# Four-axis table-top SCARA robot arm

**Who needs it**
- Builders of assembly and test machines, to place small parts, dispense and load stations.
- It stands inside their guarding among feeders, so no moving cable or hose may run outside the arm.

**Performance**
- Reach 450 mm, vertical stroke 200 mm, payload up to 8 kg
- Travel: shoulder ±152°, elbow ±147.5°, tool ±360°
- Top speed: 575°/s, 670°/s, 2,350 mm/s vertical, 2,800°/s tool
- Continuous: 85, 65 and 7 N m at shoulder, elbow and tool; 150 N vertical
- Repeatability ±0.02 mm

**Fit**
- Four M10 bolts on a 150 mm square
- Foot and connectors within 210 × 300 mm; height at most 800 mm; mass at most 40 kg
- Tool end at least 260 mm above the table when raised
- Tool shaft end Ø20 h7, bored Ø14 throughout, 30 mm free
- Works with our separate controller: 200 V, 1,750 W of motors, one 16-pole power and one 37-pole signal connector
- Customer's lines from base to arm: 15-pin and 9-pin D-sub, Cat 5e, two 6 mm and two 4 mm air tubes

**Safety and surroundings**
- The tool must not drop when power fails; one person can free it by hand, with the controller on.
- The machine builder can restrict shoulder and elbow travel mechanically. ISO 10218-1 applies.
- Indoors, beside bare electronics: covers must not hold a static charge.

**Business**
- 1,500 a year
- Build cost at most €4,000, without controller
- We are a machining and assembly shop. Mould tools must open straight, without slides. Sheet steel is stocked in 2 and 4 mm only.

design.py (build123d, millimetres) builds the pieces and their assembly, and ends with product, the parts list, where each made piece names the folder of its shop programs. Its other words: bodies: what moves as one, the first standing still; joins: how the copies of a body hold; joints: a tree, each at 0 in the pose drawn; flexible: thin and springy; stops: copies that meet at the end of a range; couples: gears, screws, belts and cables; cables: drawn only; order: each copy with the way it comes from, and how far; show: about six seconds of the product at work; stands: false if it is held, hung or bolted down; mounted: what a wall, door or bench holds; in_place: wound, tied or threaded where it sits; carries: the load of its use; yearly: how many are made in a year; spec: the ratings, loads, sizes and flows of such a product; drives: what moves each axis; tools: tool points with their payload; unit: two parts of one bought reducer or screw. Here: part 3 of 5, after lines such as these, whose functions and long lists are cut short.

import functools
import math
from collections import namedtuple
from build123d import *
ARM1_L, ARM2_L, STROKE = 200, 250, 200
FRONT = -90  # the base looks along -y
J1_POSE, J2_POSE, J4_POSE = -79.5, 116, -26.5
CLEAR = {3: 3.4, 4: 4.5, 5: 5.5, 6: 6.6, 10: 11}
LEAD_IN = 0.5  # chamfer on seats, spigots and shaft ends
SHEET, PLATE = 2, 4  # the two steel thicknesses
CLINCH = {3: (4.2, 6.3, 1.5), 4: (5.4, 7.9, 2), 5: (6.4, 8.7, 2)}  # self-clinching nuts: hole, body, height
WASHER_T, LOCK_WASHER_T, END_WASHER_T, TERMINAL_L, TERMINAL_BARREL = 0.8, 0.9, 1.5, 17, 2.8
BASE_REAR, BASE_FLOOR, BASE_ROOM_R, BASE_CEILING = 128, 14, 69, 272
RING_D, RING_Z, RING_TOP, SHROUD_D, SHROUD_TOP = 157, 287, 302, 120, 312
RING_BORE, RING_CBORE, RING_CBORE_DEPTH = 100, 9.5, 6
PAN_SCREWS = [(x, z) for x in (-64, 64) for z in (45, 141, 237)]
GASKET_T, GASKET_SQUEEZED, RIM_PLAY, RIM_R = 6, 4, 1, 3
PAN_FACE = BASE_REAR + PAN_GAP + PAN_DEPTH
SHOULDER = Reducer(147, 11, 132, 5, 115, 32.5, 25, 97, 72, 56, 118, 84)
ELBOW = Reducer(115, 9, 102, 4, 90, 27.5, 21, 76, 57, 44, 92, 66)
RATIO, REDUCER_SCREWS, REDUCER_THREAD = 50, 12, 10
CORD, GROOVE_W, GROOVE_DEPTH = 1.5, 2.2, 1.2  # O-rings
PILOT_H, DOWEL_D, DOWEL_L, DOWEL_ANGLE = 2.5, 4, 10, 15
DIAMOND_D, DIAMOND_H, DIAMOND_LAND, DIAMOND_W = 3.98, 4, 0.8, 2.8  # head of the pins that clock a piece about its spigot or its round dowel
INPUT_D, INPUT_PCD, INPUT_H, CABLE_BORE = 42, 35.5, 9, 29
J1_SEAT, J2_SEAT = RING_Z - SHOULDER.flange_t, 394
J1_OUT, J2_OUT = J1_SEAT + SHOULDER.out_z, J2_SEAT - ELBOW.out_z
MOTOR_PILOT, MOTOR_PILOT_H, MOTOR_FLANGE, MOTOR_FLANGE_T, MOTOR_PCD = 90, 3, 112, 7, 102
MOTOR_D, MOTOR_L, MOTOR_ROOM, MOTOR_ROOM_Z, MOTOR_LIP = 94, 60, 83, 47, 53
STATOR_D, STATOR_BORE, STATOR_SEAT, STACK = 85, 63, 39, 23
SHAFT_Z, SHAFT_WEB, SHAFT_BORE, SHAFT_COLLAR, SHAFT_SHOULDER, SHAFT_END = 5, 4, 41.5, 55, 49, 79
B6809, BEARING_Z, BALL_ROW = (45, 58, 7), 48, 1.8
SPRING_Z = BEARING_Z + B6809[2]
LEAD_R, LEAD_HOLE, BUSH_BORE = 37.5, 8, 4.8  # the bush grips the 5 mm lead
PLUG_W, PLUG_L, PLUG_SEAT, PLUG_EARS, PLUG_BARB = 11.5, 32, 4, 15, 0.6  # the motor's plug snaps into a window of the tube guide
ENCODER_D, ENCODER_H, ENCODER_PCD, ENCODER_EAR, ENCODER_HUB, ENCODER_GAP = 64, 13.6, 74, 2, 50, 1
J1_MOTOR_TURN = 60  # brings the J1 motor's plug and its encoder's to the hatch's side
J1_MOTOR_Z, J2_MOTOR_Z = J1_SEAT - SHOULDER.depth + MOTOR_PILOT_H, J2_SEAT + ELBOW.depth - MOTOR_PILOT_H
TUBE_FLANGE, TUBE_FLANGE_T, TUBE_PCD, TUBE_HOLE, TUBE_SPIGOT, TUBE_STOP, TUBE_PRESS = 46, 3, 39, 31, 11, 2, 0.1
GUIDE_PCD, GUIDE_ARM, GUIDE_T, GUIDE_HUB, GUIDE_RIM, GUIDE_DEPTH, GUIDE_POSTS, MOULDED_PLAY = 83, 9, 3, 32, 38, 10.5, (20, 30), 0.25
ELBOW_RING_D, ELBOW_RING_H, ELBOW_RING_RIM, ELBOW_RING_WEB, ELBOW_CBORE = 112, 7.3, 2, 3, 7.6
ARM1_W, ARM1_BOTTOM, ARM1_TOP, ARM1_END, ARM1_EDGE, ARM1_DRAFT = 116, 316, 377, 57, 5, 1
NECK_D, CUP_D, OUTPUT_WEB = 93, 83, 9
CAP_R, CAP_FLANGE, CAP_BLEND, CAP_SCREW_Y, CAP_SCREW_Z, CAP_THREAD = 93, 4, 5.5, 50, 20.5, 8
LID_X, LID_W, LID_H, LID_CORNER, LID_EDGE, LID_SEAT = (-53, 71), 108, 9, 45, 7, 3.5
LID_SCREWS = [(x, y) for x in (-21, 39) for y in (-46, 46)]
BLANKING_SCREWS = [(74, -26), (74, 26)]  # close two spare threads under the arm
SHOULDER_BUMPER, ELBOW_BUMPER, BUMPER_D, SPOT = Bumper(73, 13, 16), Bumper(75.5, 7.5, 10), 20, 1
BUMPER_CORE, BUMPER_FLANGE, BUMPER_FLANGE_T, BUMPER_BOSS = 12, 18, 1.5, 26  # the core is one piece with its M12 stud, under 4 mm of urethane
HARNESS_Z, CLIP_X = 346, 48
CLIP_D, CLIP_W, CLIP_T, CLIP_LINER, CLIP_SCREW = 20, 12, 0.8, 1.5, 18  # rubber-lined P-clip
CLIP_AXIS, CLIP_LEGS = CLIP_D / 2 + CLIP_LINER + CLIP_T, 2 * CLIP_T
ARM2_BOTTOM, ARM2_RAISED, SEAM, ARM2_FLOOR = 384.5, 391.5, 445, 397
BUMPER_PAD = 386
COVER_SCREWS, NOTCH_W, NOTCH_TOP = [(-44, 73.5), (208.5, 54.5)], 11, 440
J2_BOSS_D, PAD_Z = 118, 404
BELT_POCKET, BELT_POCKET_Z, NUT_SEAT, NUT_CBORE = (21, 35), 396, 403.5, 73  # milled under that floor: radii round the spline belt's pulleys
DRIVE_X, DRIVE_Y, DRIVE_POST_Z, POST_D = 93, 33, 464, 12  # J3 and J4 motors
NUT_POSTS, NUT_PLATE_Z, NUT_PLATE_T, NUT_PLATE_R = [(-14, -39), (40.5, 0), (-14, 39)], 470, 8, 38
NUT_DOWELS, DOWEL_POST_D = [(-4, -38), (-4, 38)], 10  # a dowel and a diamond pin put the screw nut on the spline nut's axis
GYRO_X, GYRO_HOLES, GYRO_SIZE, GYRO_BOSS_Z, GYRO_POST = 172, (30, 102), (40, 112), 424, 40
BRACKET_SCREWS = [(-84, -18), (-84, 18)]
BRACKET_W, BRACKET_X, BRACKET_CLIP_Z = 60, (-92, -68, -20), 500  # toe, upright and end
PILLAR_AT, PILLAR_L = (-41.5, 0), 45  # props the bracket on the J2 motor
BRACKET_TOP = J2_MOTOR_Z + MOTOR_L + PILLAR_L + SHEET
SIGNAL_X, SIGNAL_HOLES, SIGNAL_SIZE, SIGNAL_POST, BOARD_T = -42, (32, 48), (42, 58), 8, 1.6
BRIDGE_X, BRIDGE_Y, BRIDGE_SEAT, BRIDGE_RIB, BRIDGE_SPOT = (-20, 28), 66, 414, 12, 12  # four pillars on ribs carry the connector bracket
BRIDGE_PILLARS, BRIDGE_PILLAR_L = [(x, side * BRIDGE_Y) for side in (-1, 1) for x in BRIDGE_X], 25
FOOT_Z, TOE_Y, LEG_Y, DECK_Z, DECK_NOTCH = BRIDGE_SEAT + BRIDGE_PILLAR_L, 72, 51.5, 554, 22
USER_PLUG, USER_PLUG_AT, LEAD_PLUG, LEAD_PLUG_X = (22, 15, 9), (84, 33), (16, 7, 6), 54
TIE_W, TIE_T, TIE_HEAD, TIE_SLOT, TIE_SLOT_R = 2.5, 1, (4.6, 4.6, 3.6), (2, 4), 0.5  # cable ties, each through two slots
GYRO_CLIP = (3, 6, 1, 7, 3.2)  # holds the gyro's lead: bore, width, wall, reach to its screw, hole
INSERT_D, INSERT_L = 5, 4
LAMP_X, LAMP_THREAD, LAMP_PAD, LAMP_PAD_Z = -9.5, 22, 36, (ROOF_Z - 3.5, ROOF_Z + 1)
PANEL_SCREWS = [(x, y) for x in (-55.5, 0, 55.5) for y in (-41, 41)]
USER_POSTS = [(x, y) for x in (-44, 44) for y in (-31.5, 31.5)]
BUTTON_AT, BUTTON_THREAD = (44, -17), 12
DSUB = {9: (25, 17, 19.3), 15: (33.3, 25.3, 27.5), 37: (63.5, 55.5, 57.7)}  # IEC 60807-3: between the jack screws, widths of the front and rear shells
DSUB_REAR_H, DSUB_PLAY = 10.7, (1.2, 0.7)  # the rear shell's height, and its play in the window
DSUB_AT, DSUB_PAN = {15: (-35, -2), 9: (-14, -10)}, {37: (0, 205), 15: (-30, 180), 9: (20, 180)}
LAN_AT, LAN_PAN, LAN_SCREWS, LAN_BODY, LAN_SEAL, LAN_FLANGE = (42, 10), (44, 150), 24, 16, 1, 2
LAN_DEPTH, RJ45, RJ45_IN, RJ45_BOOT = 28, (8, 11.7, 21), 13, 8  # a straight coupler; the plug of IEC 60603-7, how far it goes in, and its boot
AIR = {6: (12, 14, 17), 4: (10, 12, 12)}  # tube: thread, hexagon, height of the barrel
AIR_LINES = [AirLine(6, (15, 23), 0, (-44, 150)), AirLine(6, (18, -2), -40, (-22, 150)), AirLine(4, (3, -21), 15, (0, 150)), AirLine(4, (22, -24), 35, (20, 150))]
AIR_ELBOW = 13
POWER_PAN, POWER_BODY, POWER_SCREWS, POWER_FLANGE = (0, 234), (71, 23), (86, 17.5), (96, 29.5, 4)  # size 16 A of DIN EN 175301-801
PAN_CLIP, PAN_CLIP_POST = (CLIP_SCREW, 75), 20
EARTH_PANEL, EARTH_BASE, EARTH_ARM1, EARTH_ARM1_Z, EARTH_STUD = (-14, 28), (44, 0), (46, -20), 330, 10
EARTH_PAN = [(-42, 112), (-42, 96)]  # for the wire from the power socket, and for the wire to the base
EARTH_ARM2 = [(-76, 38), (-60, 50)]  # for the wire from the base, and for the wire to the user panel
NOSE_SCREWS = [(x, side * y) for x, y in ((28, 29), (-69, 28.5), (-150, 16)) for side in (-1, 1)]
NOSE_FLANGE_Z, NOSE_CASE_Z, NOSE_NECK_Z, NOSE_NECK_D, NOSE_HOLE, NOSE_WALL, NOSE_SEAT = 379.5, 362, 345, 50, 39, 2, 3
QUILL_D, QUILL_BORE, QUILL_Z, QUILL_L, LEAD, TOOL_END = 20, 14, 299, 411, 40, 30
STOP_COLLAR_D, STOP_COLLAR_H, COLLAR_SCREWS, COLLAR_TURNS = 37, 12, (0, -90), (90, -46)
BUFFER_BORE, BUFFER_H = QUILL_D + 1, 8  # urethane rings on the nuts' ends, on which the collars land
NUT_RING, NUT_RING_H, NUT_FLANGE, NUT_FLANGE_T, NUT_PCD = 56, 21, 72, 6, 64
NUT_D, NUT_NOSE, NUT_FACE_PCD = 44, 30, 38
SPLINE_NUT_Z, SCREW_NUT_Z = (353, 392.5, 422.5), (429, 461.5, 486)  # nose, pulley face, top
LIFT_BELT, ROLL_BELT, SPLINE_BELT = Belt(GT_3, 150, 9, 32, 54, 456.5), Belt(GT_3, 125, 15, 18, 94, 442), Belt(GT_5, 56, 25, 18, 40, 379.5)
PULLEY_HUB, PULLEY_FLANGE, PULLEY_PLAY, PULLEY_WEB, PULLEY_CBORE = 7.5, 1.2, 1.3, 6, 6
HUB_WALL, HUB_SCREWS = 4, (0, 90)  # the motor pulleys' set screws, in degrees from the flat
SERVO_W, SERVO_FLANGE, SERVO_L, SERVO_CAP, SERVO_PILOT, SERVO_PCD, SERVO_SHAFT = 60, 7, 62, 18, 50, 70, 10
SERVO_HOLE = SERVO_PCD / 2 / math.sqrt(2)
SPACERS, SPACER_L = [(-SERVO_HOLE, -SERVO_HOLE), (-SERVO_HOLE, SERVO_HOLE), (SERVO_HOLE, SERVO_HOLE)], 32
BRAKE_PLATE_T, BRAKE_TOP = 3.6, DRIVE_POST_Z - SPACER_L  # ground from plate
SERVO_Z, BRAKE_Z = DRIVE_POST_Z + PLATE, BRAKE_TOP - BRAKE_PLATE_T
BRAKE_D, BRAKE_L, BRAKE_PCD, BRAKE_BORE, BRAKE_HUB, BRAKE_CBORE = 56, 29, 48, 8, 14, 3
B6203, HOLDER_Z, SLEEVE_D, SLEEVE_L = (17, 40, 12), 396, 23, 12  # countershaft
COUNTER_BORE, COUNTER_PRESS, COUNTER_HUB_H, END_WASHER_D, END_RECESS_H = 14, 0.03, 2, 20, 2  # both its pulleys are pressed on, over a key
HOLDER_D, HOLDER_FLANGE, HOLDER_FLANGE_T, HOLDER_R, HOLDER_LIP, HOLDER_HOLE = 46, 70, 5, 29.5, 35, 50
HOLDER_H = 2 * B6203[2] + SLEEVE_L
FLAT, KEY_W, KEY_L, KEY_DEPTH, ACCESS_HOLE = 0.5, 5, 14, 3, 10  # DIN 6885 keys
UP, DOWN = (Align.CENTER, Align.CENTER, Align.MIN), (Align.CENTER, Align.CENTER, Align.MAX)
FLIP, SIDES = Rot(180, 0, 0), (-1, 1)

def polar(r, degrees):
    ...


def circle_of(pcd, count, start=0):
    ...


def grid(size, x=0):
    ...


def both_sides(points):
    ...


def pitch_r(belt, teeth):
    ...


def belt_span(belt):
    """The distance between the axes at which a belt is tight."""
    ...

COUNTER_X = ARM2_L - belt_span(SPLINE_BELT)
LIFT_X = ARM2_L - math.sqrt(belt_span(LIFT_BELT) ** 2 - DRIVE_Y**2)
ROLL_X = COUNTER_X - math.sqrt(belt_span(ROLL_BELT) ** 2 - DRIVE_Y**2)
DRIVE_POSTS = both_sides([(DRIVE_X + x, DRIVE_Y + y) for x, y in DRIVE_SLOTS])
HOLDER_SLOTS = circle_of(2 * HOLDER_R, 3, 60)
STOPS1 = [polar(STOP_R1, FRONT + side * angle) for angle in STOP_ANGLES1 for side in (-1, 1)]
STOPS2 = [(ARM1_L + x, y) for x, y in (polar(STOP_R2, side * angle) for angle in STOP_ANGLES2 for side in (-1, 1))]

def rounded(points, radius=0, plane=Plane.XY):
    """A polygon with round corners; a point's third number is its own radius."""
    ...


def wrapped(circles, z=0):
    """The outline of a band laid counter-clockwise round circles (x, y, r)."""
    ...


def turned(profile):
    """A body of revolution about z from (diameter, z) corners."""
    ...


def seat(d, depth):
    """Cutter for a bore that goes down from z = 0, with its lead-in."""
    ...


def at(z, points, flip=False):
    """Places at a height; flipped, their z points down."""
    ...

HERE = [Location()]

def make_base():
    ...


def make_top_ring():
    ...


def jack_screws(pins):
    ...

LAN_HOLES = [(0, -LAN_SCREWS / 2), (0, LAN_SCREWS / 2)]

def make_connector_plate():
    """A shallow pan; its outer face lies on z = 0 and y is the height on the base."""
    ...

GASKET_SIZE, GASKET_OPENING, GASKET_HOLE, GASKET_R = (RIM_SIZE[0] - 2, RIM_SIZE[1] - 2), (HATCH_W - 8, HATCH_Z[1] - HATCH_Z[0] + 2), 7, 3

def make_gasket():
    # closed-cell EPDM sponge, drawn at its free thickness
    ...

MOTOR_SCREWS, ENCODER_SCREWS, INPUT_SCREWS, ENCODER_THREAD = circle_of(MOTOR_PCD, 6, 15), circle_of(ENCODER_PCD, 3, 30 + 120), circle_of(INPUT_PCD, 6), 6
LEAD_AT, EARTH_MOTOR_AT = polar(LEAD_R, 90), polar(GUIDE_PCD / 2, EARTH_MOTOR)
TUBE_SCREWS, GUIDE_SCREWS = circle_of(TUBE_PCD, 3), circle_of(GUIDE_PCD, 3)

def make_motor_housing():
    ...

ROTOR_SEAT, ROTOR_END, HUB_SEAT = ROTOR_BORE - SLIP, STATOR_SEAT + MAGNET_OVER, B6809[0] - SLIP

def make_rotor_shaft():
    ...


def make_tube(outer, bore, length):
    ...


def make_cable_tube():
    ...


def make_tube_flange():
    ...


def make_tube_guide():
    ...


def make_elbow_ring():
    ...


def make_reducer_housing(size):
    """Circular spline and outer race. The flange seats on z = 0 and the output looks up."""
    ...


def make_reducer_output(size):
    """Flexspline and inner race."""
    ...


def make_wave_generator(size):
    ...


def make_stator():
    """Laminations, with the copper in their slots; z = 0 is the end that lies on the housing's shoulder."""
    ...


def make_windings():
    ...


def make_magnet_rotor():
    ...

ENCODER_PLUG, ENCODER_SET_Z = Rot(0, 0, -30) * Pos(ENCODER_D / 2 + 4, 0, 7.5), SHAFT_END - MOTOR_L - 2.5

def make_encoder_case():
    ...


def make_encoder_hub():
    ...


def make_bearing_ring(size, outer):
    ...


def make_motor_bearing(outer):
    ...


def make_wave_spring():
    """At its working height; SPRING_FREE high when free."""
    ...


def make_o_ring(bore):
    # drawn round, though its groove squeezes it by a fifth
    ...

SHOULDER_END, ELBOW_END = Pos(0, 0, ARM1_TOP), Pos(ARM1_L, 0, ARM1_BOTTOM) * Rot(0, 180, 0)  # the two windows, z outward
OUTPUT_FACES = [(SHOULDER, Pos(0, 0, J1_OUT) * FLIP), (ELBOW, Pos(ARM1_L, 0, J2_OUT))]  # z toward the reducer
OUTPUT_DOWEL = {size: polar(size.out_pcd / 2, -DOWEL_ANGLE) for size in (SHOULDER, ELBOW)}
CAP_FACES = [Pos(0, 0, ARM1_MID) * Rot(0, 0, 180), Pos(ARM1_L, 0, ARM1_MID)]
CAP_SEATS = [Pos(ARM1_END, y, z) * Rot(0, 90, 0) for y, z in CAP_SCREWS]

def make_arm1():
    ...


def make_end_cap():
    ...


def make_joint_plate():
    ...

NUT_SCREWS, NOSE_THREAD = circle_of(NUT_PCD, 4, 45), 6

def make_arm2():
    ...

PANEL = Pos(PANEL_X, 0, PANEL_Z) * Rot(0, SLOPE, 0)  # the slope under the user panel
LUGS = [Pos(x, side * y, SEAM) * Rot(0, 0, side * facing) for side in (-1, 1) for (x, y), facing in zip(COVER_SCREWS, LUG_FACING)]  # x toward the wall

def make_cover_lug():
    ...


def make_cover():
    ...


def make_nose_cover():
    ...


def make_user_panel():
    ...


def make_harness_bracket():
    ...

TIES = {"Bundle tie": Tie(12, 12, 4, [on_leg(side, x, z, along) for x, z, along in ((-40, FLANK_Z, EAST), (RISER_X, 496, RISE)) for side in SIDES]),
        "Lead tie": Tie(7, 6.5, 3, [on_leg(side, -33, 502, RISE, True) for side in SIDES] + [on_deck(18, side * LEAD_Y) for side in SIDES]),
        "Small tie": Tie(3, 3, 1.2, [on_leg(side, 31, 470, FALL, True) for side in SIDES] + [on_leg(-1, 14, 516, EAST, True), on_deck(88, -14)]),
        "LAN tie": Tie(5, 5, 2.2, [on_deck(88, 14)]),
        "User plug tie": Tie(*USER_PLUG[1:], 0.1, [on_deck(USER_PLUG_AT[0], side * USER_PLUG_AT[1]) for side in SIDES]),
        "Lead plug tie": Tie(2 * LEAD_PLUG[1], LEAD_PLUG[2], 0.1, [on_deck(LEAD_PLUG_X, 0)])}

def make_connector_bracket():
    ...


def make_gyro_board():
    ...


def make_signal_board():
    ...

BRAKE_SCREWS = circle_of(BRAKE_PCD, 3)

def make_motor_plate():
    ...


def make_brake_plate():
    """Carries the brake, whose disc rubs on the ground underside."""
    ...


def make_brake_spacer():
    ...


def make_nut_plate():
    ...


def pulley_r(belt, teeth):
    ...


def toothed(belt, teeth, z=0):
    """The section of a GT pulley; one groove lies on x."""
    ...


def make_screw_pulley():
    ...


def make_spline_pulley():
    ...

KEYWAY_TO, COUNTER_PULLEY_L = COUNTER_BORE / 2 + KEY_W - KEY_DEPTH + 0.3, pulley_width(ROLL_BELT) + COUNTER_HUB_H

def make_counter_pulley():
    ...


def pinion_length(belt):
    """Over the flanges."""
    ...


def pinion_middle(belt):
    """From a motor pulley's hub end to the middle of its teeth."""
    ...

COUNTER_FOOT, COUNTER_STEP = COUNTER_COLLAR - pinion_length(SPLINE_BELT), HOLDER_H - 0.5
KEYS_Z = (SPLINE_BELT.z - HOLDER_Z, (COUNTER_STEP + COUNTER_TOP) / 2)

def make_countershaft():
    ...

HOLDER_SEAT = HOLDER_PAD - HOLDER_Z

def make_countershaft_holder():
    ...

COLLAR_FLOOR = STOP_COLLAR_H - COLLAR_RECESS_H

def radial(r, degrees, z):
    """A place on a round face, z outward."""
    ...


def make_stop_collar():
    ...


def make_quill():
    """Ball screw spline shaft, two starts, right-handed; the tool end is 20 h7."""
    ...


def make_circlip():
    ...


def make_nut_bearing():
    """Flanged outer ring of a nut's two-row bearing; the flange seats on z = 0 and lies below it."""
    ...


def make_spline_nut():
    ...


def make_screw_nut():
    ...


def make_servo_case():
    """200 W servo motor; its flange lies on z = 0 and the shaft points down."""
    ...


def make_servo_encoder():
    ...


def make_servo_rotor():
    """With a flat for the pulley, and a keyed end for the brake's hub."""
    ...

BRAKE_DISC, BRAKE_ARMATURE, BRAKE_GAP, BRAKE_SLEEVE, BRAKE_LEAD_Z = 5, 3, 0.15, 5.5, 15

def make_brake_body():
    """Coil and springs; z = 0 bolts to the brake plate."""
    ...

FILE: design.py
def make_brake_armature():
    with BuildPart() as plate:
        with Locations((0, 0, BRAKE_DISC)):
            Cylinder(BRAKE_D / 2 - 0.5, BRAKE_ARMATURE, align=UP)
        Hole(BRAKE_HUB / 2 + 0.5)
        with Locations(*BRAKE_SCREWS):
            Hole(BRAKE_SLEEVE / 2 + 0.2)
    return plate.part


def make_brake_disc():
    with BuildPart() as disc:
        Cylinder((BRAKE_PCD - BRAKE_SLEEVE) / 2 - 1, BRAKE_DISC, align=UP)
        Cylinder(BRAKE_HUB / 2, 10, align=UP)
        Hole(BRAKE_BORE / 2)
        Box(BRAKE_BORE / 2 + 1, 2, 10, align=(Align.MIN, Align.CENTER, Align.MIN), mode=Mode.SUBTRACT)
    return disc.part


def flanged(belt, z=0, phase=0):
    """Teeth and flanges of a stock pulley, from z up; a groove lies at the angle phase."""
    with BuildPart() as rim:
        extrude(toothed(belt, belt.small, z).rotate(Axis.Z, phase), pinion_length(belt))
        with Locations((0, 0, z), (0, 0, z + pinion_length(belt) - PULLEY_FLANGE)):
            Cylinder(pulley_r(belt, belt.small) + 2.3, PULLEY_FLANGE, align=UP)
    return rim.part


def make_motor_pinion(belt):
    """Its hub's end lies on z = 0."""
    with BuildPart() as pulley:
        Cylinder(SERVO_SHAFT / 2 + HUB_WALL, PULLEY_HUB, align=UP)
        add(flanged(belt, PULLEY_HUB))
        Hole(SERVO_SHAFT / 2)
        with Locations(*[radial(SERVO_SHAFT / 2 + HUB_WALL, a, PULLEY_HUB / 2) for a in HUB_SCREWS]):
            Hole(3 / 2, HUB_WALL + 2)
    return pulley.part


def make_counter_pinion(phase):
    """Without a hub, so that it lies close to the bearing."""
    length = pinion_length(SPLINE_BELT)
    with BuildPart() as pulley:
        add(flanged(SPLINE_BELT, phase=phase))
        with Locations((0, 0, length)):
            add(seat(COUNTER_BORE, length), mode=Mode.SUBTRACT)
        Box(KEYWAY_TO, KEY_W, length, align=(Align.MIN, Align.CENTER, Align.MIN), mode=Mode.SUBTRACT)
    return pulley.part


def belt_lean(belt):
    """The angle between a belt's runs and the line through its axes."""
    return math.asin((pitch_r(belt, belt.large) - pitch_r(belt, belt.small)) / belt_span(belt))


def meshed(belt, teeth, heading=0, near=0):
    """The turn of a pulley, closest to near, at which its grooves take the teeth of a belt that runs along heading."""
    a, step = belt_lean(belt), 360 / teeth
    ahead = belt_span(belt) * math.cos(a) / pitch_r(belt, teeth) if teeth == belt.large else 0
    angle = heading + 90 + math.degrees(a + ahead)
    return angle - step * round((angle - near) / step)


def make_belt(belt):
    """The small pulley turns about z, the large one lies along x. A tooth sits where the upper run leaves the small one."""
    r1, r2, span, a = pitch_r(belt, belt.small), pitch_r(belt, belt.large), belt_span(belt), belt_lean(belt)
    run, wrap = span * math.cos(a), r2 * (math.pi + 2 * a)

    def point(s, out):
        s %= belt.teeth * belt.form.pitch
        if s < run:
            return s * math.cos(a) - (r1 + out) * math.sin(a), s * math.sin(a) + (r1 + out) * math.cos(a)
        if s < run + wrap:
            x, y = polar(r2 + out, math.degrees(math.pi / 2 + a - (s - run) / r2))
            return span + x, y
        if s < 2 * run + wrap:
            x, y = point(2 * run + wrap - s - 1e-9, out)
            return x, -y
        return polar(r1 + out, math.degrees(-math.pi / 2 - a - (s - 2 * run - wrap) / r1))

    form = belt.form
    tooth = [*((-u, depth) for u, depth in form.flank[::-1]), *form.flank]
    with BuildPart() as band:
        extrude(wrapped([(0, 0, r1 + form.back), (span, 0, r2 + form.back)]), belt.width / 2, both=True)
        with BuildSketch():
            Polygon(*[point(k * form.pitch + u, -form.land - depth) for k in range(belt.teeth) for u, depth in tooth][::-1], align=None)
        extrude(amount=belt.width, both=True, mode=Mode.SUBTRACT)
    return band.part


def make_bumper_core(size):
    """Its flange seats on z = 0, with the stud below."""
    nose = [(BUMPER_FLANGE, 0), (BUMPER_FLANGE, BUMPER_FLANGE_T), (BUMPER_CORE, BUMPER_FLANGE_T), (BUMPER_CORE, size.height), (0, size.height)]
    with BuildPart() as core:
        add(turned(shank(BUMPER_CORE, size.stud) + nose))
        extrude(hexagon(BUMPER_CORE / 2, size.height), -BUMPER_CORE / 3, mode=Mode.SUBTRACT)
    return core.part


def make_bumper(size):
    with BuildPart() as bumper:
        Cylinder(BUMPER_D / 2, size.height, align=UP)
        chamfer(bumper.edges().sort_by(Axis.Z)[-1], 0.5)
        with Locations(FLIP):
            CounterBoreHole(BUMPER_CORE / 2, BUMPER_FLANGE / 2, BUMPER_FLANGE_T)
    return bumper.part


def make_clip(bore, width, wall, screw, hole):
    """P-clip: the legs lie on z = 0, the bundle runs along y, the screw is at +x."""
    axis = bore / 2 + wall
    with BuildPart() as clip:
        with BuildSketch(Plane.XZ):
            with Locations((0, axis)):
                Circle(axis)
            Rectangle(screw + width / 2, CLIP_LEGS, align=(Align.MIN, Align.MIN))
            with Locations((0, axis)):
                Circle(bore / 2, mode=Mode.SUBTRACT)
        extrude(amount=width / 2, both=True)
        fillet(clip.edges().filter_by(Axis.Z).group_by(Axis.X)[-1], width / 3)
        with Locations((screw, 0, CLIP_LEGS)):
            Hole(hole / 2, CLIP_LEGS)
    return clip.part


def make_tie(tie):
    """Drawn tight through two slots of a sheet whose face is z = 0; its tail is cut off at the head."""
    half = tie.width / 2
    with BuildPart() as strap:
        for grow, mode in ((TIE_T, Mode.ADD), (0, Mode.SUBTRACT)):
            x, low, top = half + grow, -SHEET - grow, tie.height + grow
            extrude(rounded([(-x, low, grow), (x, low, grow), (x, top), (-x, top)], tie.corner + grow, Plane.XZ), TIE_W / 2, both=True, mode=mode)
        with Locations((0, 0, tie.height + TIE_T / 4)):
            Box(*TIE_HEAD, align=UP)
    return strap.part


def make_dsub(pins):
    """Front-mounted D-sub socket; the flange lies on z = 0, its length along x."""
    screws, shell, rear = DSUB[pins]
    with BuildPart() as socket:
        with BuildSketch():
            RectangleRounded(screws + 6, 12.5, 1)
        extrude(amount=1)
        extrude(rounded([(-shell / 2 + 1.4, -4), (shell / 2 - 1.4, -4), (shell / 2, 4), (-shell / 2, 4)], 2), 6.5)
        with BuildSketch():
            RectangleRounded(rear, DSUB_REAR_H, 2)
        extrude(amount=-9)
        with Locations(*[(2.77 * (k - (count - 1) / 2), y, 6.5) for count, y in ((pins // 2 + 1, 1.4), (pins // 2, -1.4)) for k in range(count)]):
            Hole(0.55, 4)
        with Locations(*jack_screws(pins)):
            Hole(3.1 / 2)
    return socket.part


LAN_MOUTHS = [Pos(0, 0, LAN_SEAL + LAN_FLANGE), Pos(0, 0, -LAN_DEPTH) * FLIP]  # outside and inside, z outward


def lan_flange(low, thickness):
    with BuildPart() as flange:
        with BuildSketch(Plane.XY.offset(low)):
            RectangleRounded(LAN_BODY + 3, LAN_SCREWS + 7, 3)
            with Locations(*LAN_HOLES):
                Circle(CLEAR[3] / 2, mode=Mode.SUBTRACT)
        extrude(amount=thickness)
    return flange.part


def make_lan_seal():
    with BuildPart() as seal:
        add(lan_flange(0, LAN_SEAL))
        Box(LAN_BODY, LAN_BODY, LAN_SEAL, align=UP, mode=Mode.SUBTRACT)
    return seal.part


def make_lan_socket():
    """Straight coupler with an RJ45 socket at each end; z = 0 is the sheet's outer face."""
    side = RJ45[0] / 2
    with BuildPart() as socket:
        add(lan_flange(LAN_SEAL, LAN_FLANGE))
        with Locations((0, 0, LAN_SEAL)):
            Box(LAN_BODY, LAN_BODY, LAN_DEPTH + LAN_SEAL, align=DOWN)
        with Locations(*LAN_MOUTHS):
            Box(RJ45[0] + 0.2, RJ45[1] + 0.2, RJ45_IN, align=DOWN, mode=Mode.SUBTRACT)
            with Locations((side, 0)):  # way for the plug's latch, and the room behind the two lips that it catches on
                Box(5.6, 4, RJ45_IN, align=DOWN, mode=Mode.SUBTRACT)
                Box(3.2, 6.2, RJ45_IN, align=DOWN, mode=Mode.SUBTRACT)
                with Locations((0, 0, -2)):
                    Box(5.6, 6.2, RJ45_IN - 2, align=DOWN, mode=Mode.SUBTRACT)
    return socket.part


def make_lan_plug():
    """z = 0 is the socket's mouth; the latch is on +x."""
    side, end = RJ45[0] / 2, RJ45[2] - RJ45_IN
    with BuildPart() as plug:
        with Locations((0, 0, end)):
            Box(*RJ45, align=DOWN)
            Cone(side, side - 1, RJ45_BOOT, align=UP)
        extrude(rounded([(side - 1, -RJ45_IN), (side + 0.8, -RJ45_IN), (side + 2.2, -2), (side + 1.4, -2), (side, 1.5 - RJ45_IN), (side - 1, 1.5 - RJ45_IN)], plane=Plane.XZ), 3, both=True)
        extrude(rounded([(side + 1.4, -2), (side + 2.2, -2), (side + 2.9, 4), (side + 2.1, 4)], plane=Plane.XZ), 1.6, both=True)
    return plug.part


def make_power_socket():
    """Rectangular bulkhead connector: four motors' phases and earth."""
    with BuildPart() as socket:
        with BuildSketch():
            RectangleRounded(*POWER_FLANGE[:2], 4)
        extrude(amount=POWER_FLANGE[2])
        with BuildSketch():
            RectangleRounded(POWER_BODY[0] + 5, POWER_BODY[1] + 5, 4)
        extrude(amount=24)
        with Locations((0, 0, 16)):  # studs for the hood's lever
            Cylinder(2, POWER_BODY[0] + 14, rotation=(0, 90, 0))
        with BuildSketch(Plane.XY.offset(24)):
            RectangleRounded(*POWER_BODY, 2)
        extrude(amount=-12, mode=Mode.SUBTRACT)
        with BuildSketch():
            RectangleRounded(*POWER_BODY, 2)
        extrude(amount=-10)
        with Locations((0, 0, 12)):
            with GridLocations(7, 9, 8, 2):
                Cylinder(1.25, 8, align=UP)
        with Locations(*grid(POWER_SCREWS)):
            Hole(CLEAR[3] / 2)
    return socket.part


def hexagon(across, z=0):
    with BuildSketch(Plane.XY.offset(z)) as section:
        RegularPolygon(across / 2, 6, major_radius=False)
    return section.sketch


def make_air_fitting(tube):
    """Bulkhead push-in elbow; z = 0 is the sheet's outer face, the elbow points along -x."""
    thread, across, height = AIR[tube]
    with BuildPart() as fitting:
        Cylinder(thread / 2, height, align=UP)
        Cylinder(thread / 2, AIR_ELBOW + tube / 2 + 2, align=DOWN)
        extrude(hexagon(across, -SHEET), -3)
        with Locations(Pos(0, 0, -AIR_ELBOW) * Rot(0, -90, 0)):
            Cylinder(tube / 2 + 1.8, 12, align=UP)
            Cylinder(tube / 2, 12, align=UP, mode=Mode.SUBTRACT)
        with Locations((0, 0, height)):
            Hole(tube / 2 + 0.1, height + AIR_ELBOW)
        add(make_release_ring(tube), mode=Mode.SUBTRACT)
    return fitting.part


def make_release_ring(tube):
    thread, _, height = AIR[tube]
    collet = [(tube + 0.2, height - 5), (tube + 3.4, height - 5), (tube + 3.4, height - 3), (tube + 2, height - 3)]
    return turned([*collet, (tube + 2, height + 1), (thread - 1, height + 1), (thread - 1.5, height + 2.5), (tube + 0.2, height + 2.5)])


def make_panel_nut(thread, across, height=3):
    with BuildPart() as nut:
        extrude(hexagon(across), height)
        Hole(thread / 2)
    return nut.part


PLUNGER = [(6, 7), (6, 4), (9, 4), (9, 2), (0, 2)]


def make_button():
    return turned([(0, -18), (BUTTON_THREAD - 2, -18), (BUTTON_THREAD - 2, -12), (BUTTON_THREAD, -12), (BUTTON_THREAD, 0), (BUTTON_THREAD + 1.5, 0), (BUTTON_THREAD + 1.5, 7), *PLUNGER])

def make_button_cap():
    return turned([*PLUNGER[::-1], (BUTTON_THREAD + 1, 7), (BUTTON_THREAD + 1, 11), (BUTTON_THREAD - 1, 12), (0, 12.3)])


LAMP_DEPTH, LAMP_BEZEL, LAMP_NUT, SWITCH_NUT = 16, 3.5, (25, 3), (14, 2)  # the nuts' flats and height
LAMP_SPIGOT = [(26, LAMP_BEZEL), (26, 2.2), (28, 2.2), (28, 1), (0, 1)]  # the dome snaps into the bezel
LAMP_DOME = [(33, 0, 0), (33, 0.6, 0), (27.5, 2.5, 3), (20.5, 9.5, 5), (8, 10.6, 15), (0, 10.6, 0)]  # diameter, height, blend: a flared skirt and a flat crown


def make_lamp_body():
    return turned([(0, -LAMP_DEPTH), (LAMP_THREAD - 4, -LAMP_DEPTH), (LAMP_THREAD - 4, -10), (LAMP_THREAD, -10), (LAMP_THREAD, 0), (35, 0), (35, 1.5), (33, LAMP_BEZEL), *LAMP_SPIGOT])


def make_lamp_dome():
    with BuildPart() as dome:
        revolve(rounded([(d / 2, z) for d, z in reversed(LAMP_SPIGOT)] + [(d / 2, LAMP_BEZEL + z, r) for d, z, r in LAMP_DOME], plane=Plane.XZ), Axis.Z)
    return dome.part


def make_standoff(m, across, length, stud=0):
    """Hexagon standoff on z = 0: tapped at both ends, or with a stud below."""
    with BuildPart() as post:
        extrude(hexagon(across), length)
        if stud:
            Cylinder(m / 2, stud, align=DOWN)
        with Locations((0, 0, length)):
            Hole(m / 2, min(length - 1, 8) if stud else length)
    return post.part


def make_key():
    with BuildPart() as key:
        with BuildSketch(Plane.YZ):
            SlotOverall(KEY_L - 0.04, KEY_W - 0.02, rotation=90)
        extrude(amount=KEY_W)
    return key.part


def make_dowel():
    return turned([(0, 0), (DOWEL_D - 0.8, 0), (DOWEL_D, 0.4), (DOWEL_D, DOWEL_L - 0.4), (DOWEL_D - 0.8, DOWEL_L), (0, DOWEL_L)])


def make_diamond_pin():
    """Its round shank lies below z = 0. The head bears on two lands and is relieved along x, which points at the other register."""
    with BuildPart() as pin:
        add(turned([(0, 0), (DIAMOND_D, 0), (DIAMOND_D, DIAMOND_H - LEAD_IN), (DIAMOND_D - 2 * LEAD_IN, DIAMOND_H), (0, DIAMOND_H)]))
        with BuildSketch():
            land = [(DIAMOND_LAND / 2, DIAMOND_D / 2), (DIAMOND_W / 2, 0), (DIAMOND_LAND / 2, -DIAMOND_D / 2)]
            Polygon(*land[::-1], *[(-x, y) for x, y in land], align=None)
        extrude(amount=DIAMOND_H, mode=Mode.INTERSECT)
        add(turned([(0, -DOWEL_L / 2), (DOWEL_D - 0.8, -DOWEL_L / 2), (DOWEL_D, 0.4 - DOWEL_L / 2), (DOWEL_D, 0), (0, 0)]))
    return pin.part


def make_cable_bush():
    """Pushed into the motor housing's end, which lies on z = 0."""
    return turned([(BUSH_BORE, 1.5), (LEAD_HOLE + 2.5, 1.5), (LEAD_HOLE + 2.5, 0), (LEAD_HOLE + 0.04, 0), (LEAD_HOLE + 0.04, MOTOR_ROOM_Z - MOTOR_L), (BUSH_BORE, MOTOR_ROOM_Z - MOTOR_L)])


def make_ring_terminal():
    """M4 crimp ring; the wire leaves along y."""
    with BuildPart() as terminal:
        with BuildSketch():
            Circle(4)
            Rectangle(4, 9, align=(Align.CENTER, Align.MIN))
            Circle(4.3 / 2, mode=Mode.SUBTRACT)
        extrude(amount=WASHER_T)
        with Locations((0, TERMINAL_L - 5, TERMINAL_BARREL)):
            Cylinder(TERMINAL_BARREL - 0.1, 10, rotation=(90, 0, 0))
    return terminal.part


def make_insert():
    return turned([(4, 0), (INSERT_D, 0), (INSERT_D, -INSERT_L), (4, -INSERT_L)])


def make_clinch_nut(m):
    hole, body, height = CLINCH[m]
    return turned([(m, -0.9), (hole, -0.9), (hole, 0), (body, 0), (body, height), (m, height)])


def make_earth_stud():
    """Self-clinching; its head lies flush with the sheet's face at z = 0."""
    return turned([(0, 0), (4, 0), (4, EARTH_STUD - 0.5), (3.1, EARTH_STUD), (0, EARTH_STUD)])


def make_motor_plug():
    """A mated pair; the motor's lead enters at z = 0. A flange lies under the tube guide, and two springy ears catch over it."""
    body, ear, catch = PLUG_W / 2, PLUG_EARS / 2, PLUG_SEAT + GUIDE_T
    with BuildPart() as plug:
        Box(PLUG_W - 1.5, PLUG_W - 1.5, PLUG_L, align=UP)
        Box(PLUG_W, PLUG_W, 0.7 * PLUG_L, align=UP)
        with Locations((0, 0, PLUG_SEAT)):
            Box(PLUG_EARS + 3, PLUG_W, 1.5, align=DOWN)
        section = [(ear - 0.8, PLUG_SEAT + 0.5), (ear, PLUG_SEAT + 0.5), (ear, catch), (ear + PLUG_BARB, catch), (ear, catch + 3), (ear, catch + 10), (body, catch + 12), (body, catch + 9), (ear - 0.8, catch + 9)]
        extrude(rounded(section, plane=Plane.XZ), 2, both=True)
        mirror(about=Plane.YZ)
        with Locations((-body, 0, PLUG_L)):  # latch
            Box(3, 3.5, 11, align=DOWN)
    return plug.part


def make_inline_plug(size):
    """A mated pair that lies along x, its latch on top."""
    length, width, height = size
    with BuildPart() as plug:
        Box(length, width - 1, height - 1)
        Box(0.6 * length, width, height)
        with Locations((-0.3 * length, 0, height / 2 - 0.5)):
            Box(0.25 * length, width / 3, 2, align=UP)
    return plug.part


HEADS = {3: (5.5, 2.5), 4: (7, 3), 5: (8.5, 4), 6: (10, 5), 8: (13, 6), 10: (16, 8)}  # ISO 4762: head, key
BUTTON_HEADS = {3: (5.7, 1.65, 2), 4: (7.6, 2.2, 2.5), 5: (9.5, 2.75, 3)}  # ISO 7380: head, height, key


def shank(m, length):
    return [(0, -length), (m * 0.77, -length), (m, m * 0.115 - length), (m, 0)]


@functools.cache
def make_screw(standard, m, length):
    if standard == "ISO4762":
        (head, key), top = HEADS[m], m
        profile = [(head, 0), (head, 0.9 * m), (0.9 * head, m)]
    elif standard == "ISO7380":
        head, top, key = BUTTON_HEADS[m]
        profile = [(head, 0), (head, 0.15 * top), (0.9 * head, 0.42 * top), (0.68 * head, 0.78 * top), (0.42 * head, top)]
    else:
        profile, top, key = [], 0, m / 2
    with BuildPart() as screw:
        add(turned(shank(m, length) + profile + [(0, top)]))
        extrude(hexagon(key, top), -0.55 * (top or m), mode=Mode.SUBTRACT)
    return screw.part


def cap_screw(m, length):
    return make_screw("ISO4762", m, length)


def button_screw(m, length):
    return make_screw("ISO7380", m, length)


def set_screw(m, length):
    return make_screw("ISO4026", m, length)


def each(frames, places, part):
    """A copy of part at every place in every frame."""
    return [frame * place * part for frame in frames for place in places]


def up(z):
    return Pos(0, 0, z)


def turn(degrees):
    return Rot(0, 0, degrees)


# ================================================================ where things lie
BASE = Location()
ARM1 = turn(FRONT + J1_POSE)
ARM2 = ARM1 * Pos(ARM1_L, 0) * turn(J2_POSE)
NOSE = ARM2 * Pos(ARM2_L, 0)
ROLL = NOSE * turn(meshed(SPLINE_BELT, SPLINE_BELT.large, near=J4_POSE))
PAN = Location(Plane((0, PAN_FACE, 0), x_dir=(-1, 0, 0), z_dir=(0, 1, 0)))
USER = ARM2 * PANEL * up(SHEET)
REDUCERS = [up(J1_SEAT), ARM2 * up(J2_SEAT) * FLIP]
OUTPUTS = [ARM1 * up(J1_SEAT), ARM1 * Pos(ARM1_L, 0, J2_SEAT) * FLIP]
MOTORS = [up(J1_MOTOR_Z) * Rot(0, 180, 0) * turn(J1_MOTOR_TURN), ARM2 * up(J2_MOTOR_Z)]
ENCODERS = [motor * up(MOTOR_L) for motor in MOTORS]
TUBE_FLANGES, GUIDES = [ARM1 * face * up(-OUTPUT_WEB) for _, face in OUTPUT_FACES], [end * up(post) for end, post in zip(ENCODERS, GUIDE_POSTS)]
MOTOR_PLUGS = [guide * Pos(*LEAD_AT, -PLUG_SEAT) for guide in GUIDES]
CAPS, LIDS = [ARM1 * face for face in CAP_FACES], [ARM1 * SHOULDER_END, ARM1 * ELBOW_END]
BUMPERS = [ARM1 * Pos(SHOULDER_BUMPER.x, 0, ARM1_BOTTOM + SPOT) * FLIP, ARM2 * Pos(ELBOW_BUMPER.x, 0, BUMPER_PAD + SPOT) * FLIP]
CLIPS = [PAN * Pos(0, PAN_CLIP[1], -SHEET - PAN_CLIP_POST) * FLIP, ARM1 * Pos(CLIP_X, 0, HARNESS_Z - CLIP_AXIS) * turn(90),
         ARM2 * Location(Plane((BRACKET_X[1], 0, BRACKET_CLIP_Z), x_dir=(0, 1, 0), z_dir=(-1, 0, 0)))]

# lift and roll drives, in that order; the lift drive's motor plate is turned over, and its brake plate a quarter round
DRIVES = [ARM2 * Pos(LIFT_X, -DRIVE_Y), ARM2 * Pos(ROLL_X, DRIVE_Y)]
LIFT_HEADING, ROLL_HEADING = math.degrees(math.atan2(DRIVE_Y, ARM2_L - LIFT_X)), math.degrees(math.atan2(-DRIVE_Y, COUNTER_X - ROLL_X))
SERVO_ROTORS = [DRIVES[0] * turn(meshed(LIFT_BELT, LIFT_BELT.small, LIFT_HEADING)), DRIVES[1] * turn(meshed(ROLL_BELT, ROLL_BELT.small, ROLL_HEADING))]
PINIONS = [SERVO_ROTORS[0] * up(LIFT_BELT.z - pinion_middle(LIFT_BELT)), SERVO_ROTORS[1] * up(ROLL_BELT.z + pinion_middle(ROLL_BELT)) * FLIP]
BRAKE_PLATES = [DRIVES[0] * up(BRAKE_Z) * turn(90), DRIVES[1] * up(BRAKE_Z)]
BRAKES = [plate * FLIP for plate in BRAKE_PLATES]
COUNTER_TURN = meshed(ROLL_BELT, ROLL_BELT.large, ROLL_HEADING)
HOLDER = ARM2 * Pos(COUNTER_X, 0, HOLDER_Z)
COUNTER = HOLDER * turn(COUNTER_TURN)
COUNTER_PINION, COUNTER_END = COUNTER * up(COUNTER_FOOT), COUNTER * up(HOLDER_H + COUNTER_PULLEY_L)
SCREW_NUT, SPLINE_NUT = NOSE * turn(meshed(LIFT_BELT, LIFT_BELT.large, LIFT_HEADING)) * up(SCREW_NUT_Z[1]), ROLL * up(SPLINE_NUT_Z[1])
NUT_RINGS = [NOSE * up(NUT_PLATE_Z + NUT_PLATE_T) * FLIP, NOSE * up(NUT_SEAT)]
COLLARS = [ROLL * up(QUILL_Z + TOOL_END + STOP_COLLAR_H) * turn(COLLAR_TURNS[0]) * FLIP, ROLL * up(QUILL_Z + QUILL_L - STOP_COLLAR_H) * turn(COLLAR_TURNS[1])]

# electrics; connectors are listed for the base first, then for the user panel
GYRO, SIGNAL = ARM2 * Pos(GYRO_X, 0, GYRO_BOSS_Z + GYRO_POST), ARM2 * Pos(SIGNAL_X, 0, BRACKET_TOP + SIGNAL_POST)
LAMP, BUTTON, POWER = ARM2 * Pos(LAMP_X, 0, LAMP_PAD_Z[1]), USER * Pos(BUTTON_AT), PAN * Pos(POWER_PAN)
DSUBS = {pins: [PAN * Pos(place)] + ([USER * Pos(DSUB_AT[pins]) * turn(90)] if pins in DSUB_AT else []) for pins, place in DSUB_PAN.items()}
LANS = [PAN * Pos(LAN_PAN), USER * Pos(LAN_AT)]
FITTINGS = [[PAN * Pos(air.pan) * turn(90), USER * Pos(air.panel) * turn(air.turn)] for air in AIR_LINES]
# earth points, each with one terminal: two on the connector plate, user panel, base, inner arm, two in the outer arm, J1 and J2 motors
EARTHS = [*[PAN * place * Rot(0, 180, 0) for place in at(-SHEET, EARTH_PAN)], USER * Pos(*EARTH_PANEL, -SHEET) * FLIP, Pos(*EARTH_BASE, BASE_FLOOR), ARM1 * Pos(*EARTH_ARM1, EARTH_ARM1_Z),
          *[ARM2 * place for place in at(PAD_Z, EARTH_ARM2)], *[end * Pos(EARTH_MOTOR_AT) for end in ENCODERS]]
TERMINALS = [earth * turn(a) for earth, a in zip(EARTHS, (0, 180, 90, 0, -90, -100, -80, -90, -90))]
ON_CASTING = range(3, 7)  # these points have a plain washer under the lock washer
EARTH_WASHERS = [terminal * up(WASHER_T * (2 if k in ON_CASTING else 1)) for k, terminal in enumerate(TERMINALS)]
USER_PLUGS = [ARM2 * Pos(USER_PLUG_AT[0], side * USER_PLUG_AT[1], DECK_Z + USER_PLUG[2] / 2) for side in (1, -1)]
LEAD_PLUGS = [ARM2 * Pos(LEAD_PLUG_X, side * LEAD_PLUG[1] / 2, DECK_Z + LEAD_PLUG[2] / 2) for side in (1, -1)]
CLIP_POST = GYRO * Pos(*grid(GYRO_HOLES)[0], BOARD_T)  # a fifth post on the gyro board carries its lead's clip
LEAD_CLIP = CLIP_POST * Pos(0, GYRO_CLIP[3], GYRO_POST) * turn(-90)


def spacers(z, flip=False):
    return [drive * place for drive, side in zip(DRIVES, SIDES) for place in at(z, [(x, side * y) for x, y in SPACERS], flip)]


if __name__ == "__main__":
    washer, clip, diamond_pin = make_tube(9, 4.3, WASHER_T), make_clip(CLIP_D, CLIP_W, CLIP_LINER + CLIP_T, CLIP_SCREW, 5.3), make_diamond_pin()
    assembly = Compound(children=[
        BASE * make_base(),  # Base-1
        up(RING_Z) * make_top_ring(),  # Top ring-1
        *each([BASE], at(RING_TOP - RING_CBORE_DEPTH, circle_of(SHOULDER.pcd, REDUCER_SCREWS)), cap_screw(5, 30)),  # Top ring screw
        *each([BASE], at(RING_TOP, STOPS1[:2]), cap_screw(10, 12)),  # J1 stop bolt
        PAN * make_connector_plate(),  # Connector plate-1
        PAN * up(-SHEET - GASKET_T) * make_gasket(),  # Gasket-1
        *each([PAN], at(-SHEET - GASKET_SQUEEZED, PAN_SCREWS), make_tube(GASKET_HOLE, 4.3, GASKET_SQUEEZED)),  # Gasket spacer
        *each([PAN], at(0, PAN_SCREWS), button_screw(4, 12)),  # Connector plate screw
        PAN * Pos(*PAN_CLIP, -SHEET - PAN_CLIP_POST) * make_standoff(5, 8, PAN_CLIP_POST),  # Clip standoff-1
        POWER * make_power_socket(),  # Power socket-1
        *each([POWER], at(POWER_FLANGE[2], grid(POWER_SCREWS)), cap_screw(3, 8)),  # Power socket screw
        *each([POWER], at(-SHEET, grid(POWER_SCREWS), flip=True), make_clinch_nut(3)),  # Clinch nut M3

        REDUCERS[0] * make_reducer_housing(SHOULDER),  # J1 circular spline-1
        OUTPUTS[0] * make_reducer_output(SHOULDER),  # J1 flexspline-1
        REDUCERS[0] * make_wave_generator(SHOULDER),  # J1 wave generator-1
        REDUCERS[0] * up(GROOVE_DEPTH / 2) * make_o_ring(SHOULDER.flange_ring),  # J1 flange O-ring-1
        OUTPUTS[0] * up(SHOULDER.out_z - GROOVE_DEPTH / 2) * make_o_ring(SHOULDER.out_ring),  # J1 output O-ring-1
        MOTORS[0] * up(STATOR_SEAT) * make_stator(),  # J1 stator-1
        MOTORS[0] * up(STATOR_SEAT) * make_windings(),  # J1 windings-1
        MOTORS[0] * up(STATOR_SEAT) * make_magnet_rotor(),  # J1 magnet rotor-1
        REDUCERS[1] * make_reducer_housing(ELBOW),  # J2 circular spline-1
        OUTPUTS[1] * make_reducer_output(ELBOW),  # J2 flexspline-1
        REDUCERS[1] * make_wave_generator(ELBOW),  # J2 wave generator-1
        REDUCERS[1] * up(GROOVE_DEPTH / 2) * make_o_ring(ELBOW.flange_ring),  # J2 flange O-ring-1
        OUTPUTS[1] * up(ELBOW.out_z - GROOVE_DEPTH / 2) * make_o_ring(ELBOW.out_ring),  # J2 output O-ring-1
        MOTORS[1] * up(STATOR_SEAT) * make_stator(),  # J2 stator-1
        MOTORS[1] * up(STATOR_SEAT) * make_windings(),  # J2 windings-1
        MOTORS[1] * up(STATOR_SEAT) * make_magnet_rotor(),  # J2 magnet rotor-1
        *each(MOTORS, HERE, make_motor_housing()),  # Motor housing
        *each(MOTORS, at(MOTOR_FLANGE_T, MOTOR_SCREWS), cap_screw(4, 16)),  # Motor screw
        *each(MOTORS, HERE, make_rotor_shaft()),  # Rotor shaft
        *each(MOTORS, at(INPUT_H + SHAFT_WEB, INPUT_SCREWS), cap_screw(3, 10)),  # Rotor screw
        *each(MOTORS, [up(BEARING_Z)], make_motor_bearing(outer=True)),  # Motor bearing outer
        *each(MOTORS, [up(BEARING_Z)], make_motor_bearing(outer=False)),  # Motor bearing inner
        *each(MOTORS, [up(SPRING_Z)], make_wave_spring()),  # Wave spring
        *each(ENCODERS, [Pos(LEAD_AT)], make_cable_bush()),  # Cable bush
        *each(MOTOR_PLUGS, HERE, make_motor_plug()),  # Motor plug
        *each(ENCODERS, HERE, make_encoder_case()),  # Encoder case
        *each(ENCODERS, HERE, make_encoder_hub()),  # Encoder hub
        *each(ENCODERS, at(ENCODER_EAR, ENCODER_SCREWS), cap_screw(3, 6)),  # Encoder screw
        *each(ENCODERS, [radial(HUB_SEAT / 2 + 5, 0, ENCODER_SET_Z)], set_screw(3, 5)),  # Encoder set screw
        *each(ENCODERS[:1], at(0, GUIDE_SCREWS), make_standoff(4, 7, GUIDE_POSTS[0], 6)),  # J1 guide post
        *each(ENCODERS[1:], at(0, GUIDE_SCREWS), make_standoff(4, 7, GUIDE_POSTS[1], 6)),  # J2 guide post
        *each(GUIDES, HERE, make_tube_guide()),  # Tube guide
        *each(GUIDES, at(GUIDE_T, GUIDE_SCREWS), button_screw(4, 8)),  # Guide screw

        ARM1 * make_arm1(),  # Inner arm-1
        *each(TUBE_FLANGES, [up(TUBE_STOP)], make_cable_tube()),  # Cable tube
        *each(TUBE_FLANGES, HERE, make_tube_flange()),  # Tube flange
        *each(TUBE_FLANGES, at(-TUBE_FLANGE_T, TUBE_SCREWS, flip=True), button_screw(3, 10)),  # Tube flange screw
        *[ARM1 * face * Pos(OUTPUT_DOWEL[size]) * turn(-DOWEL_ANGLE) * diamond_pin for size, face in OUTPUT_FACES],  # Diamond pin
        *each([ARM1], at(J1_OUT + OUTPUT_WEB, circle_of(SHOULDER.out_pcd, REDUCER_SCREWS)), cap_screw(5, 16)),  # J1 output screw
        *each([ARM1 * Pos(ARM1_L, 0)], at(J2_OUT - OUTPUT_WEB, circle_of(ELBOW.out_pcd, REDUCER_SCREWS), flip=True), cap_screw(4, 16)),  # J2 output screw
        *each([ARM1], at(ARM1_TOP, STOPS2[:2]), cap_screw(8, 10)),  # Stop bolt
        *each([ARM1], at(ARM1_TOP, STOPS2[2:]), set_screw(8, 10)),  # Thread plug
        BUMPERS[0] * make_bumper(SHOULDER_BUMPER),  # Bumper-1
        BUMPERS[0] * make_bumper_core(SHOULDER_BUMPER),  # Bumper core-1
        *each([ARM1], at(ARM1_BOTTOM, BLANKING_SCREWS, flip=True), button_screw(4, 6)),  # Blanking screw
        *each(CLIPS, HERE, clip),  # Harness clip
        *each(CLIPS, [Pos(CLIP_SCREW, 0, CLIP_LEGS)], button_screw(5, 8)),  # Clip screw
        PAN * Pos(PAN_CLIP) * button_screw(5, 8),  # Clip screw-4
        *each(CAPS, HERE, make_end_cap()),  # End cap
        *each(CAPS, [place * up(CAP_FLANGE) for place in CAP_SEATS], cap_screw(4, 10)),  # End cap screw
        *each(LIDS, HERE, make_joint_plate()),  # Joint plate
        *each(LIDS, at(LID_SEAT, LID_SCREWS), button_screw(4, 10)),  # Joint plate screw

        ARM2 * make_arm2(),  # Outer arm-1
        REDUCERS[1] * up(ELBOW.flange_t) * make_elbow_ring(),  # Elbow ring-1
        *each([REDUCERS[1]], at(ELBOW.flange_t + ELBOW_RING_WEB, circle_of(ELBOW.pcd, REDUCER_SCREWS)), cap_screw(4, 20)),  # Elbow ring screw
        BUMPERS[1] * make_bumper(ELBOW_BUMPER),  # J2 bumper-1
        BUMPERS[1] * make_bumper_core(ELBOW_BUMPER),  # J2 bumper core-1
        ARM2 * make_cover(),  # Cover-1
        *each([ARM2], LUGS, make_cover_lug()),  # Cover lug
        *each([ARM2], at(NOTCH_TOP, both_sides(COVER_SCREWS), flip=True), cap_screw(4, 12)),  # Cover screw
        NOSE * make_nose_cover(),  # Nose cover-1
        *each([NOSE], at(ARM2_BOTTOM - NOSE_SEAT, NOSE_SCREWS, flip=True), cap_screw(3, 8)),  # Nose cover screw

        ROLL * up(QUILL_Z) * make_quill(),  # Quill-1
        *each(COLLARS, HERE, make_stop_collar()),  # Stop collar
        *each(COLLARS, [radial(QUILL_D / 2 + 8, a, STOP_COLLAR_H / 2) for a in COLLAR_SCREWS], set_screw(4, 8)),  # Collar set screw
        *each(COLLARS, [up(COLLAR_FLOOR)], make_circlip()),  # Circlip
        SCREW_NUT * up(SCREW_NUT_Z[2] - SCREW_NUT_Z[1]) * make_tube(STOP_COLLAR_D, BUFFER_BORE, BUFFER_H),  # Upper buffer-1
        ROLL * up(SPLINE_NUT_Z[0] - BUFFER_H) * make_tube(NUT_NOSE - 1, BUFFER_BORE, BUFFER_H),  # Lower buffer-1
        SCREW_NUT * make_screw_nut(),  # Screw nut-1
        NUT_RINGS[0] * make_nut_bearing(),  # Screw nut ring-1
        SPLINE_NUT * make_spline_nut(),  # Spline nut-1
        NUT_RINGS[1] * make_nut_bearing(),  # Spline nut ring-1
        *each(NUT_RINGS, at(-NUT_FLANGE_T, NUT_SCREWS, flip=True), cap_screw(4, 12)),  # Nut flange screw
        SCREW_NUT * make_screw_pulley(),  # Screw pulley-1
        SPLINE_NUT * make_spline_pulley(),  # Spline pulley-1
        *each([SCREW_NUT, SPLINE_NUT], at(-PULLEY_WEB, circle_of(NUT_FACE_PCD, 6), flip=True), cap_screw(3, 12)),  # Pulley screw
        NOSE * up(NUT_PLATE_Z) * make_nut_plate(),  # Nut plate-1
        *each([NOSE], at(NUT_PLATE_Z + NUT_PLATE_T, NUT_POSTS), cap_screw(4, 16)),  # Nut plate screw
        NOSE * Pos(*NUT_DOWELS[0], NUT_PLATE_Z - DOWEL_L / 2) * make_dowel(),  # Dowel-1
        NOSE * Pos(*NUT_DOWELS[1], NUT_PLATE_Z) * turn(90) * diamond_pin,  # Diamond pin-3

        *each(DRIVES, [up(SERVO_Z)], make_servo_case()),  # Servo case
        *each(DRIVES, [up(SERVO_Z)], make_servo_encoder()),  # Servo encoder
        *each(SERVO_ROTORS, [up(SERVO_Z)], make_servo_rotor()),  # Servo rotor
        *each([DRIVES[0] * up(SERVO_Z) * FLIP, DRIVES[1] * up(DRIVE_POST_Z)], HERE, make_motor_plate()),  # Motor plate
        *each([ARM2], at(SERVO_Z, DRIVE_POSTS), washer),  # Slot washer
        *each([ARM2], at(SERVO_Z + WASHER_T, DRIVE_POSTS), cap_screw(4, 12)),  # Slot screw
        *[drive * Pos(SERVO_HOLE, -side * SERVO_HOLE, SERVO_Z + SERVO_FLANGE) * cap_screw(4, 12) for drive, side in zip(DRIVES, SIDES)],  # Short servo screw
        *each(spacers(SERVO_Z + SERVO_FLANGE), HERE, cap_screw(4, 16)),  # Servo screw
        *each(spacers(BRAKE_TOP), HERE, make_brake_spacer()),  # Brake spacer
        *each(BRAKE_PLATES, HERE, make_brake_plate()),  # Brake plate
        *each(spacers(BRAKE_Z, flip=True), HERE, button_screw(4, 10)),  # Brake plate screw
        *each(BRAKES, HERE, make_brake_body()),  # Brake body
        *each(BRAKES, HERE, make_brake_armature()),  # Brake armature
        *each(SERVO_ROTORS, [up(BRAKE_Z) * FLIP], make_brake_disc()),  # Brake disc
        *each(BRAKES, at(BRAKE_L - BRAKE_CBORE, BRAKE_SCREWS), cap_screw(3, 30)),  # Brake screw
        PINIONS[0] * make_motor_pinion(LIFT_BELT),  # Lift pinion-1
        PINIONS[1] * make_motor_pinion(ROLL_BELT),  # Roll pinion-1
        *each(PINIONS, [radial(SERVO_SHAFT / 2 - FLAT * (a == 0) + 4, a, PULLEY_HUB / 2) for a in HUB_SCREWS], set_screw(3, 4)),  # Pinion set screw
        DRIVES[0] * up(LIFT_BELT.z) * turn(LIFT_HEADING) * make_belt(LIFT_BELT),  # Lift belt-1
        DRIVES[1] * up(ROLL_BELT.z) * turn(ROLL_HEADING) * make_belt(ROLL_BELT),  # Roll belt-1
        ARM2 * Pos(COUNTER_X, 0, SPLINE_BELT.z) * make_belt(SPLINE_BELT),  # Spline belt-1

        HOLDER * make_countershaft_holder(),  # Countershaft holder-1
        *each([HOLDER], at(HOLDER_SEAT + HOLDER_FLANGE_T, HOLDER_SLOTS), washer),  # Slot washer
        *each([HOLDER], at(HOLDER_SEAT + HOLDER_FLANGE_T + WASHER_T, HOLDER_SLOTS), cap_screw(4, 12)),  # Slot screw
        *each([HOLDER], [up(0), up(HOLDER_H - B6203[2])], make_bearing_ring(B6203, outer=True)),  # Counter bearing outer
        *each([COUNTER], [up(0), up(HOLDER_H - B6203[2])], make_bearing_ring(B6203, outer=False)),  # Counter bearing inner
        COUNTER * make_countershaft(),  # Countershaft-1
        COUNTER * up(B6203[2]) * make_tube(SLEEVE_D, B6203[0] + 0.1, SLEEVE_L),  # Sleeve-1
        *each([COUNTER], [Pos(COUNTER_BORE / 2 - KEY_DEPTH, 0, z) for z in KEYS_Z], make_key()),  # Key
        COUNTER_END * make_counter_pulley(),  # Counter pulley-1
        COUNTER_END * up(-END_RECESS_H) * make_tube(END_WASHER_D, 5.3, END_WASHER_T),  # End washer-1
        COUNTER_END * up(END_WASHER_T - END_RECESS_H) * button_screw(5, 10),  # End screw-1

        COUNTER_PINION * make_counter_pinion(meshed(SPLINE_BELT, SPLINE_BELT.small) - COUNTER_TURN),  # Counter pinion-1

        ARM2 * make_harness_bracket(),  # Harness bracket-1
        *each([ARM2], at(PAD_Z + SHEET, BRACKET_SCREWS) + at(BRACKET_TOP, [PILLAR_AT]), cap_screw(4, 8)),  # Bracket screw
        CLIPS[2] * Pos(CLIP_SCREW, 0, -SHEET) * FLIP * make_clinch_nut(5),  # Clinch nut M5-1
        *each([ARM2], at(BRACKET_TOP - SHEET, grid(SIGNAL_HOLES, SIGNAL_X), flip=True), make_clinch_nut(3)),  # Clinch nut M3
        ENCODERS[1] * Pos(PILLAR_AT) * make_standoff(4, 7, PILLAR_L, 6),  # Bracket pillar-1
        SIGNAL * make_signal_board(),  # Signal board-1
        *each([SIGNAL], at(-SIGNAL_POST, grid(SIGNAL_HOLES)), make_standoff(3, 5.5, SIGNAL_POST, 6)),  # Board standoff
        *each([SIGNAL], at(BOARD_T, grid(SIGNAL_HOLES)), cap_screw(3, 6)),  # Board screw
        GYRO * make_gyro_board(),  # Gyro board-1
        *each([GYRO], at(-GYRO_POST, grid(GYRO_HOLES)), make_standoff(3, 5.5, GYRO_POST, 6)),  # Gyro post
        *each([GYRO], at(BOARD_T, grid(GYRO_HOLES)[1:]), cap_screw(3, 6)),  # Board screw
        CLIP_POST * make_standoff(3, 5.5, GYRO_POST, 6),  # Gyro post-5
        LEAD_CLIP * make_clip(*GYRO_CLIP),  # Lead clip-1
        CLIP_POST * up(GYRO_POST + CLIP_LEGS) * cap_screw(3, 6),  # Board screw-8

        *each([ARM2], at(BRIDGE_SEAT, BRIDGE_PILLARS), make_standoff(4, 7, BRIDGE_PILLAR_L, 6)),  # Foot pillar
        ARM2 * make_connector_bracket(),  # Connector bracket-1
        *each([ARM2], at(FOOT_Z + SHEET, BRIDGE_PILLARS), cap_screw(4, 8)),  # Bracket screw
        *each([ARM2], TIES["Bundle tie"].places, make_tie(TIES["Bundle tie"])),  # Bundle tie
        *each([ARM2], TIES["Lead tie"].places, make_tie(TIES["Lead tie"])),  # Lead tie
        *each([ARM2], TIES["Small tie"].places, make_tie(TIES["Small tie"])),  # Small tie
        *each([ARM2], TIES["LAN tie"].places, make_tie(TIES["LAN tie"])),  # LAN tie
        *each([ARM2], TIES["User plug tie"].places, make_tie(TIES["User plug tie"])),  # User plug tie
        *each([ARM2], TIES["Lead plug tie"].places, make_tie(TIES["Lead plug tie"])),  # Lead plug tie

        USER * up(-SHEET) * make_user_panel(),  # User panel-1
        *each([USER], at(-SHEET, PANEL_SCREWS), make_insert()),  # Panel insert
        *each([USER], at(0, PANEL_SCREWS), cap_screw(4, 6)),  # Panel screw
        *each([USER], at(0, USER_POSTS), make_standoff(4, 8, 10, 6)),  # User standoff
        *each([USER], at(-SHEET, USER_POSTS, flip=True), make_clinch_nut(4)),  # Clinch nut M4
        *each(DSUBS[37], HERE, make_dsub(37)),  # Signal socket
        *each(DSUBS[15], HERE, make_dsub(15)),  # User socket 15
        *each(DSUBS[9], HERE, make_dsub(9)),  # User socket 9
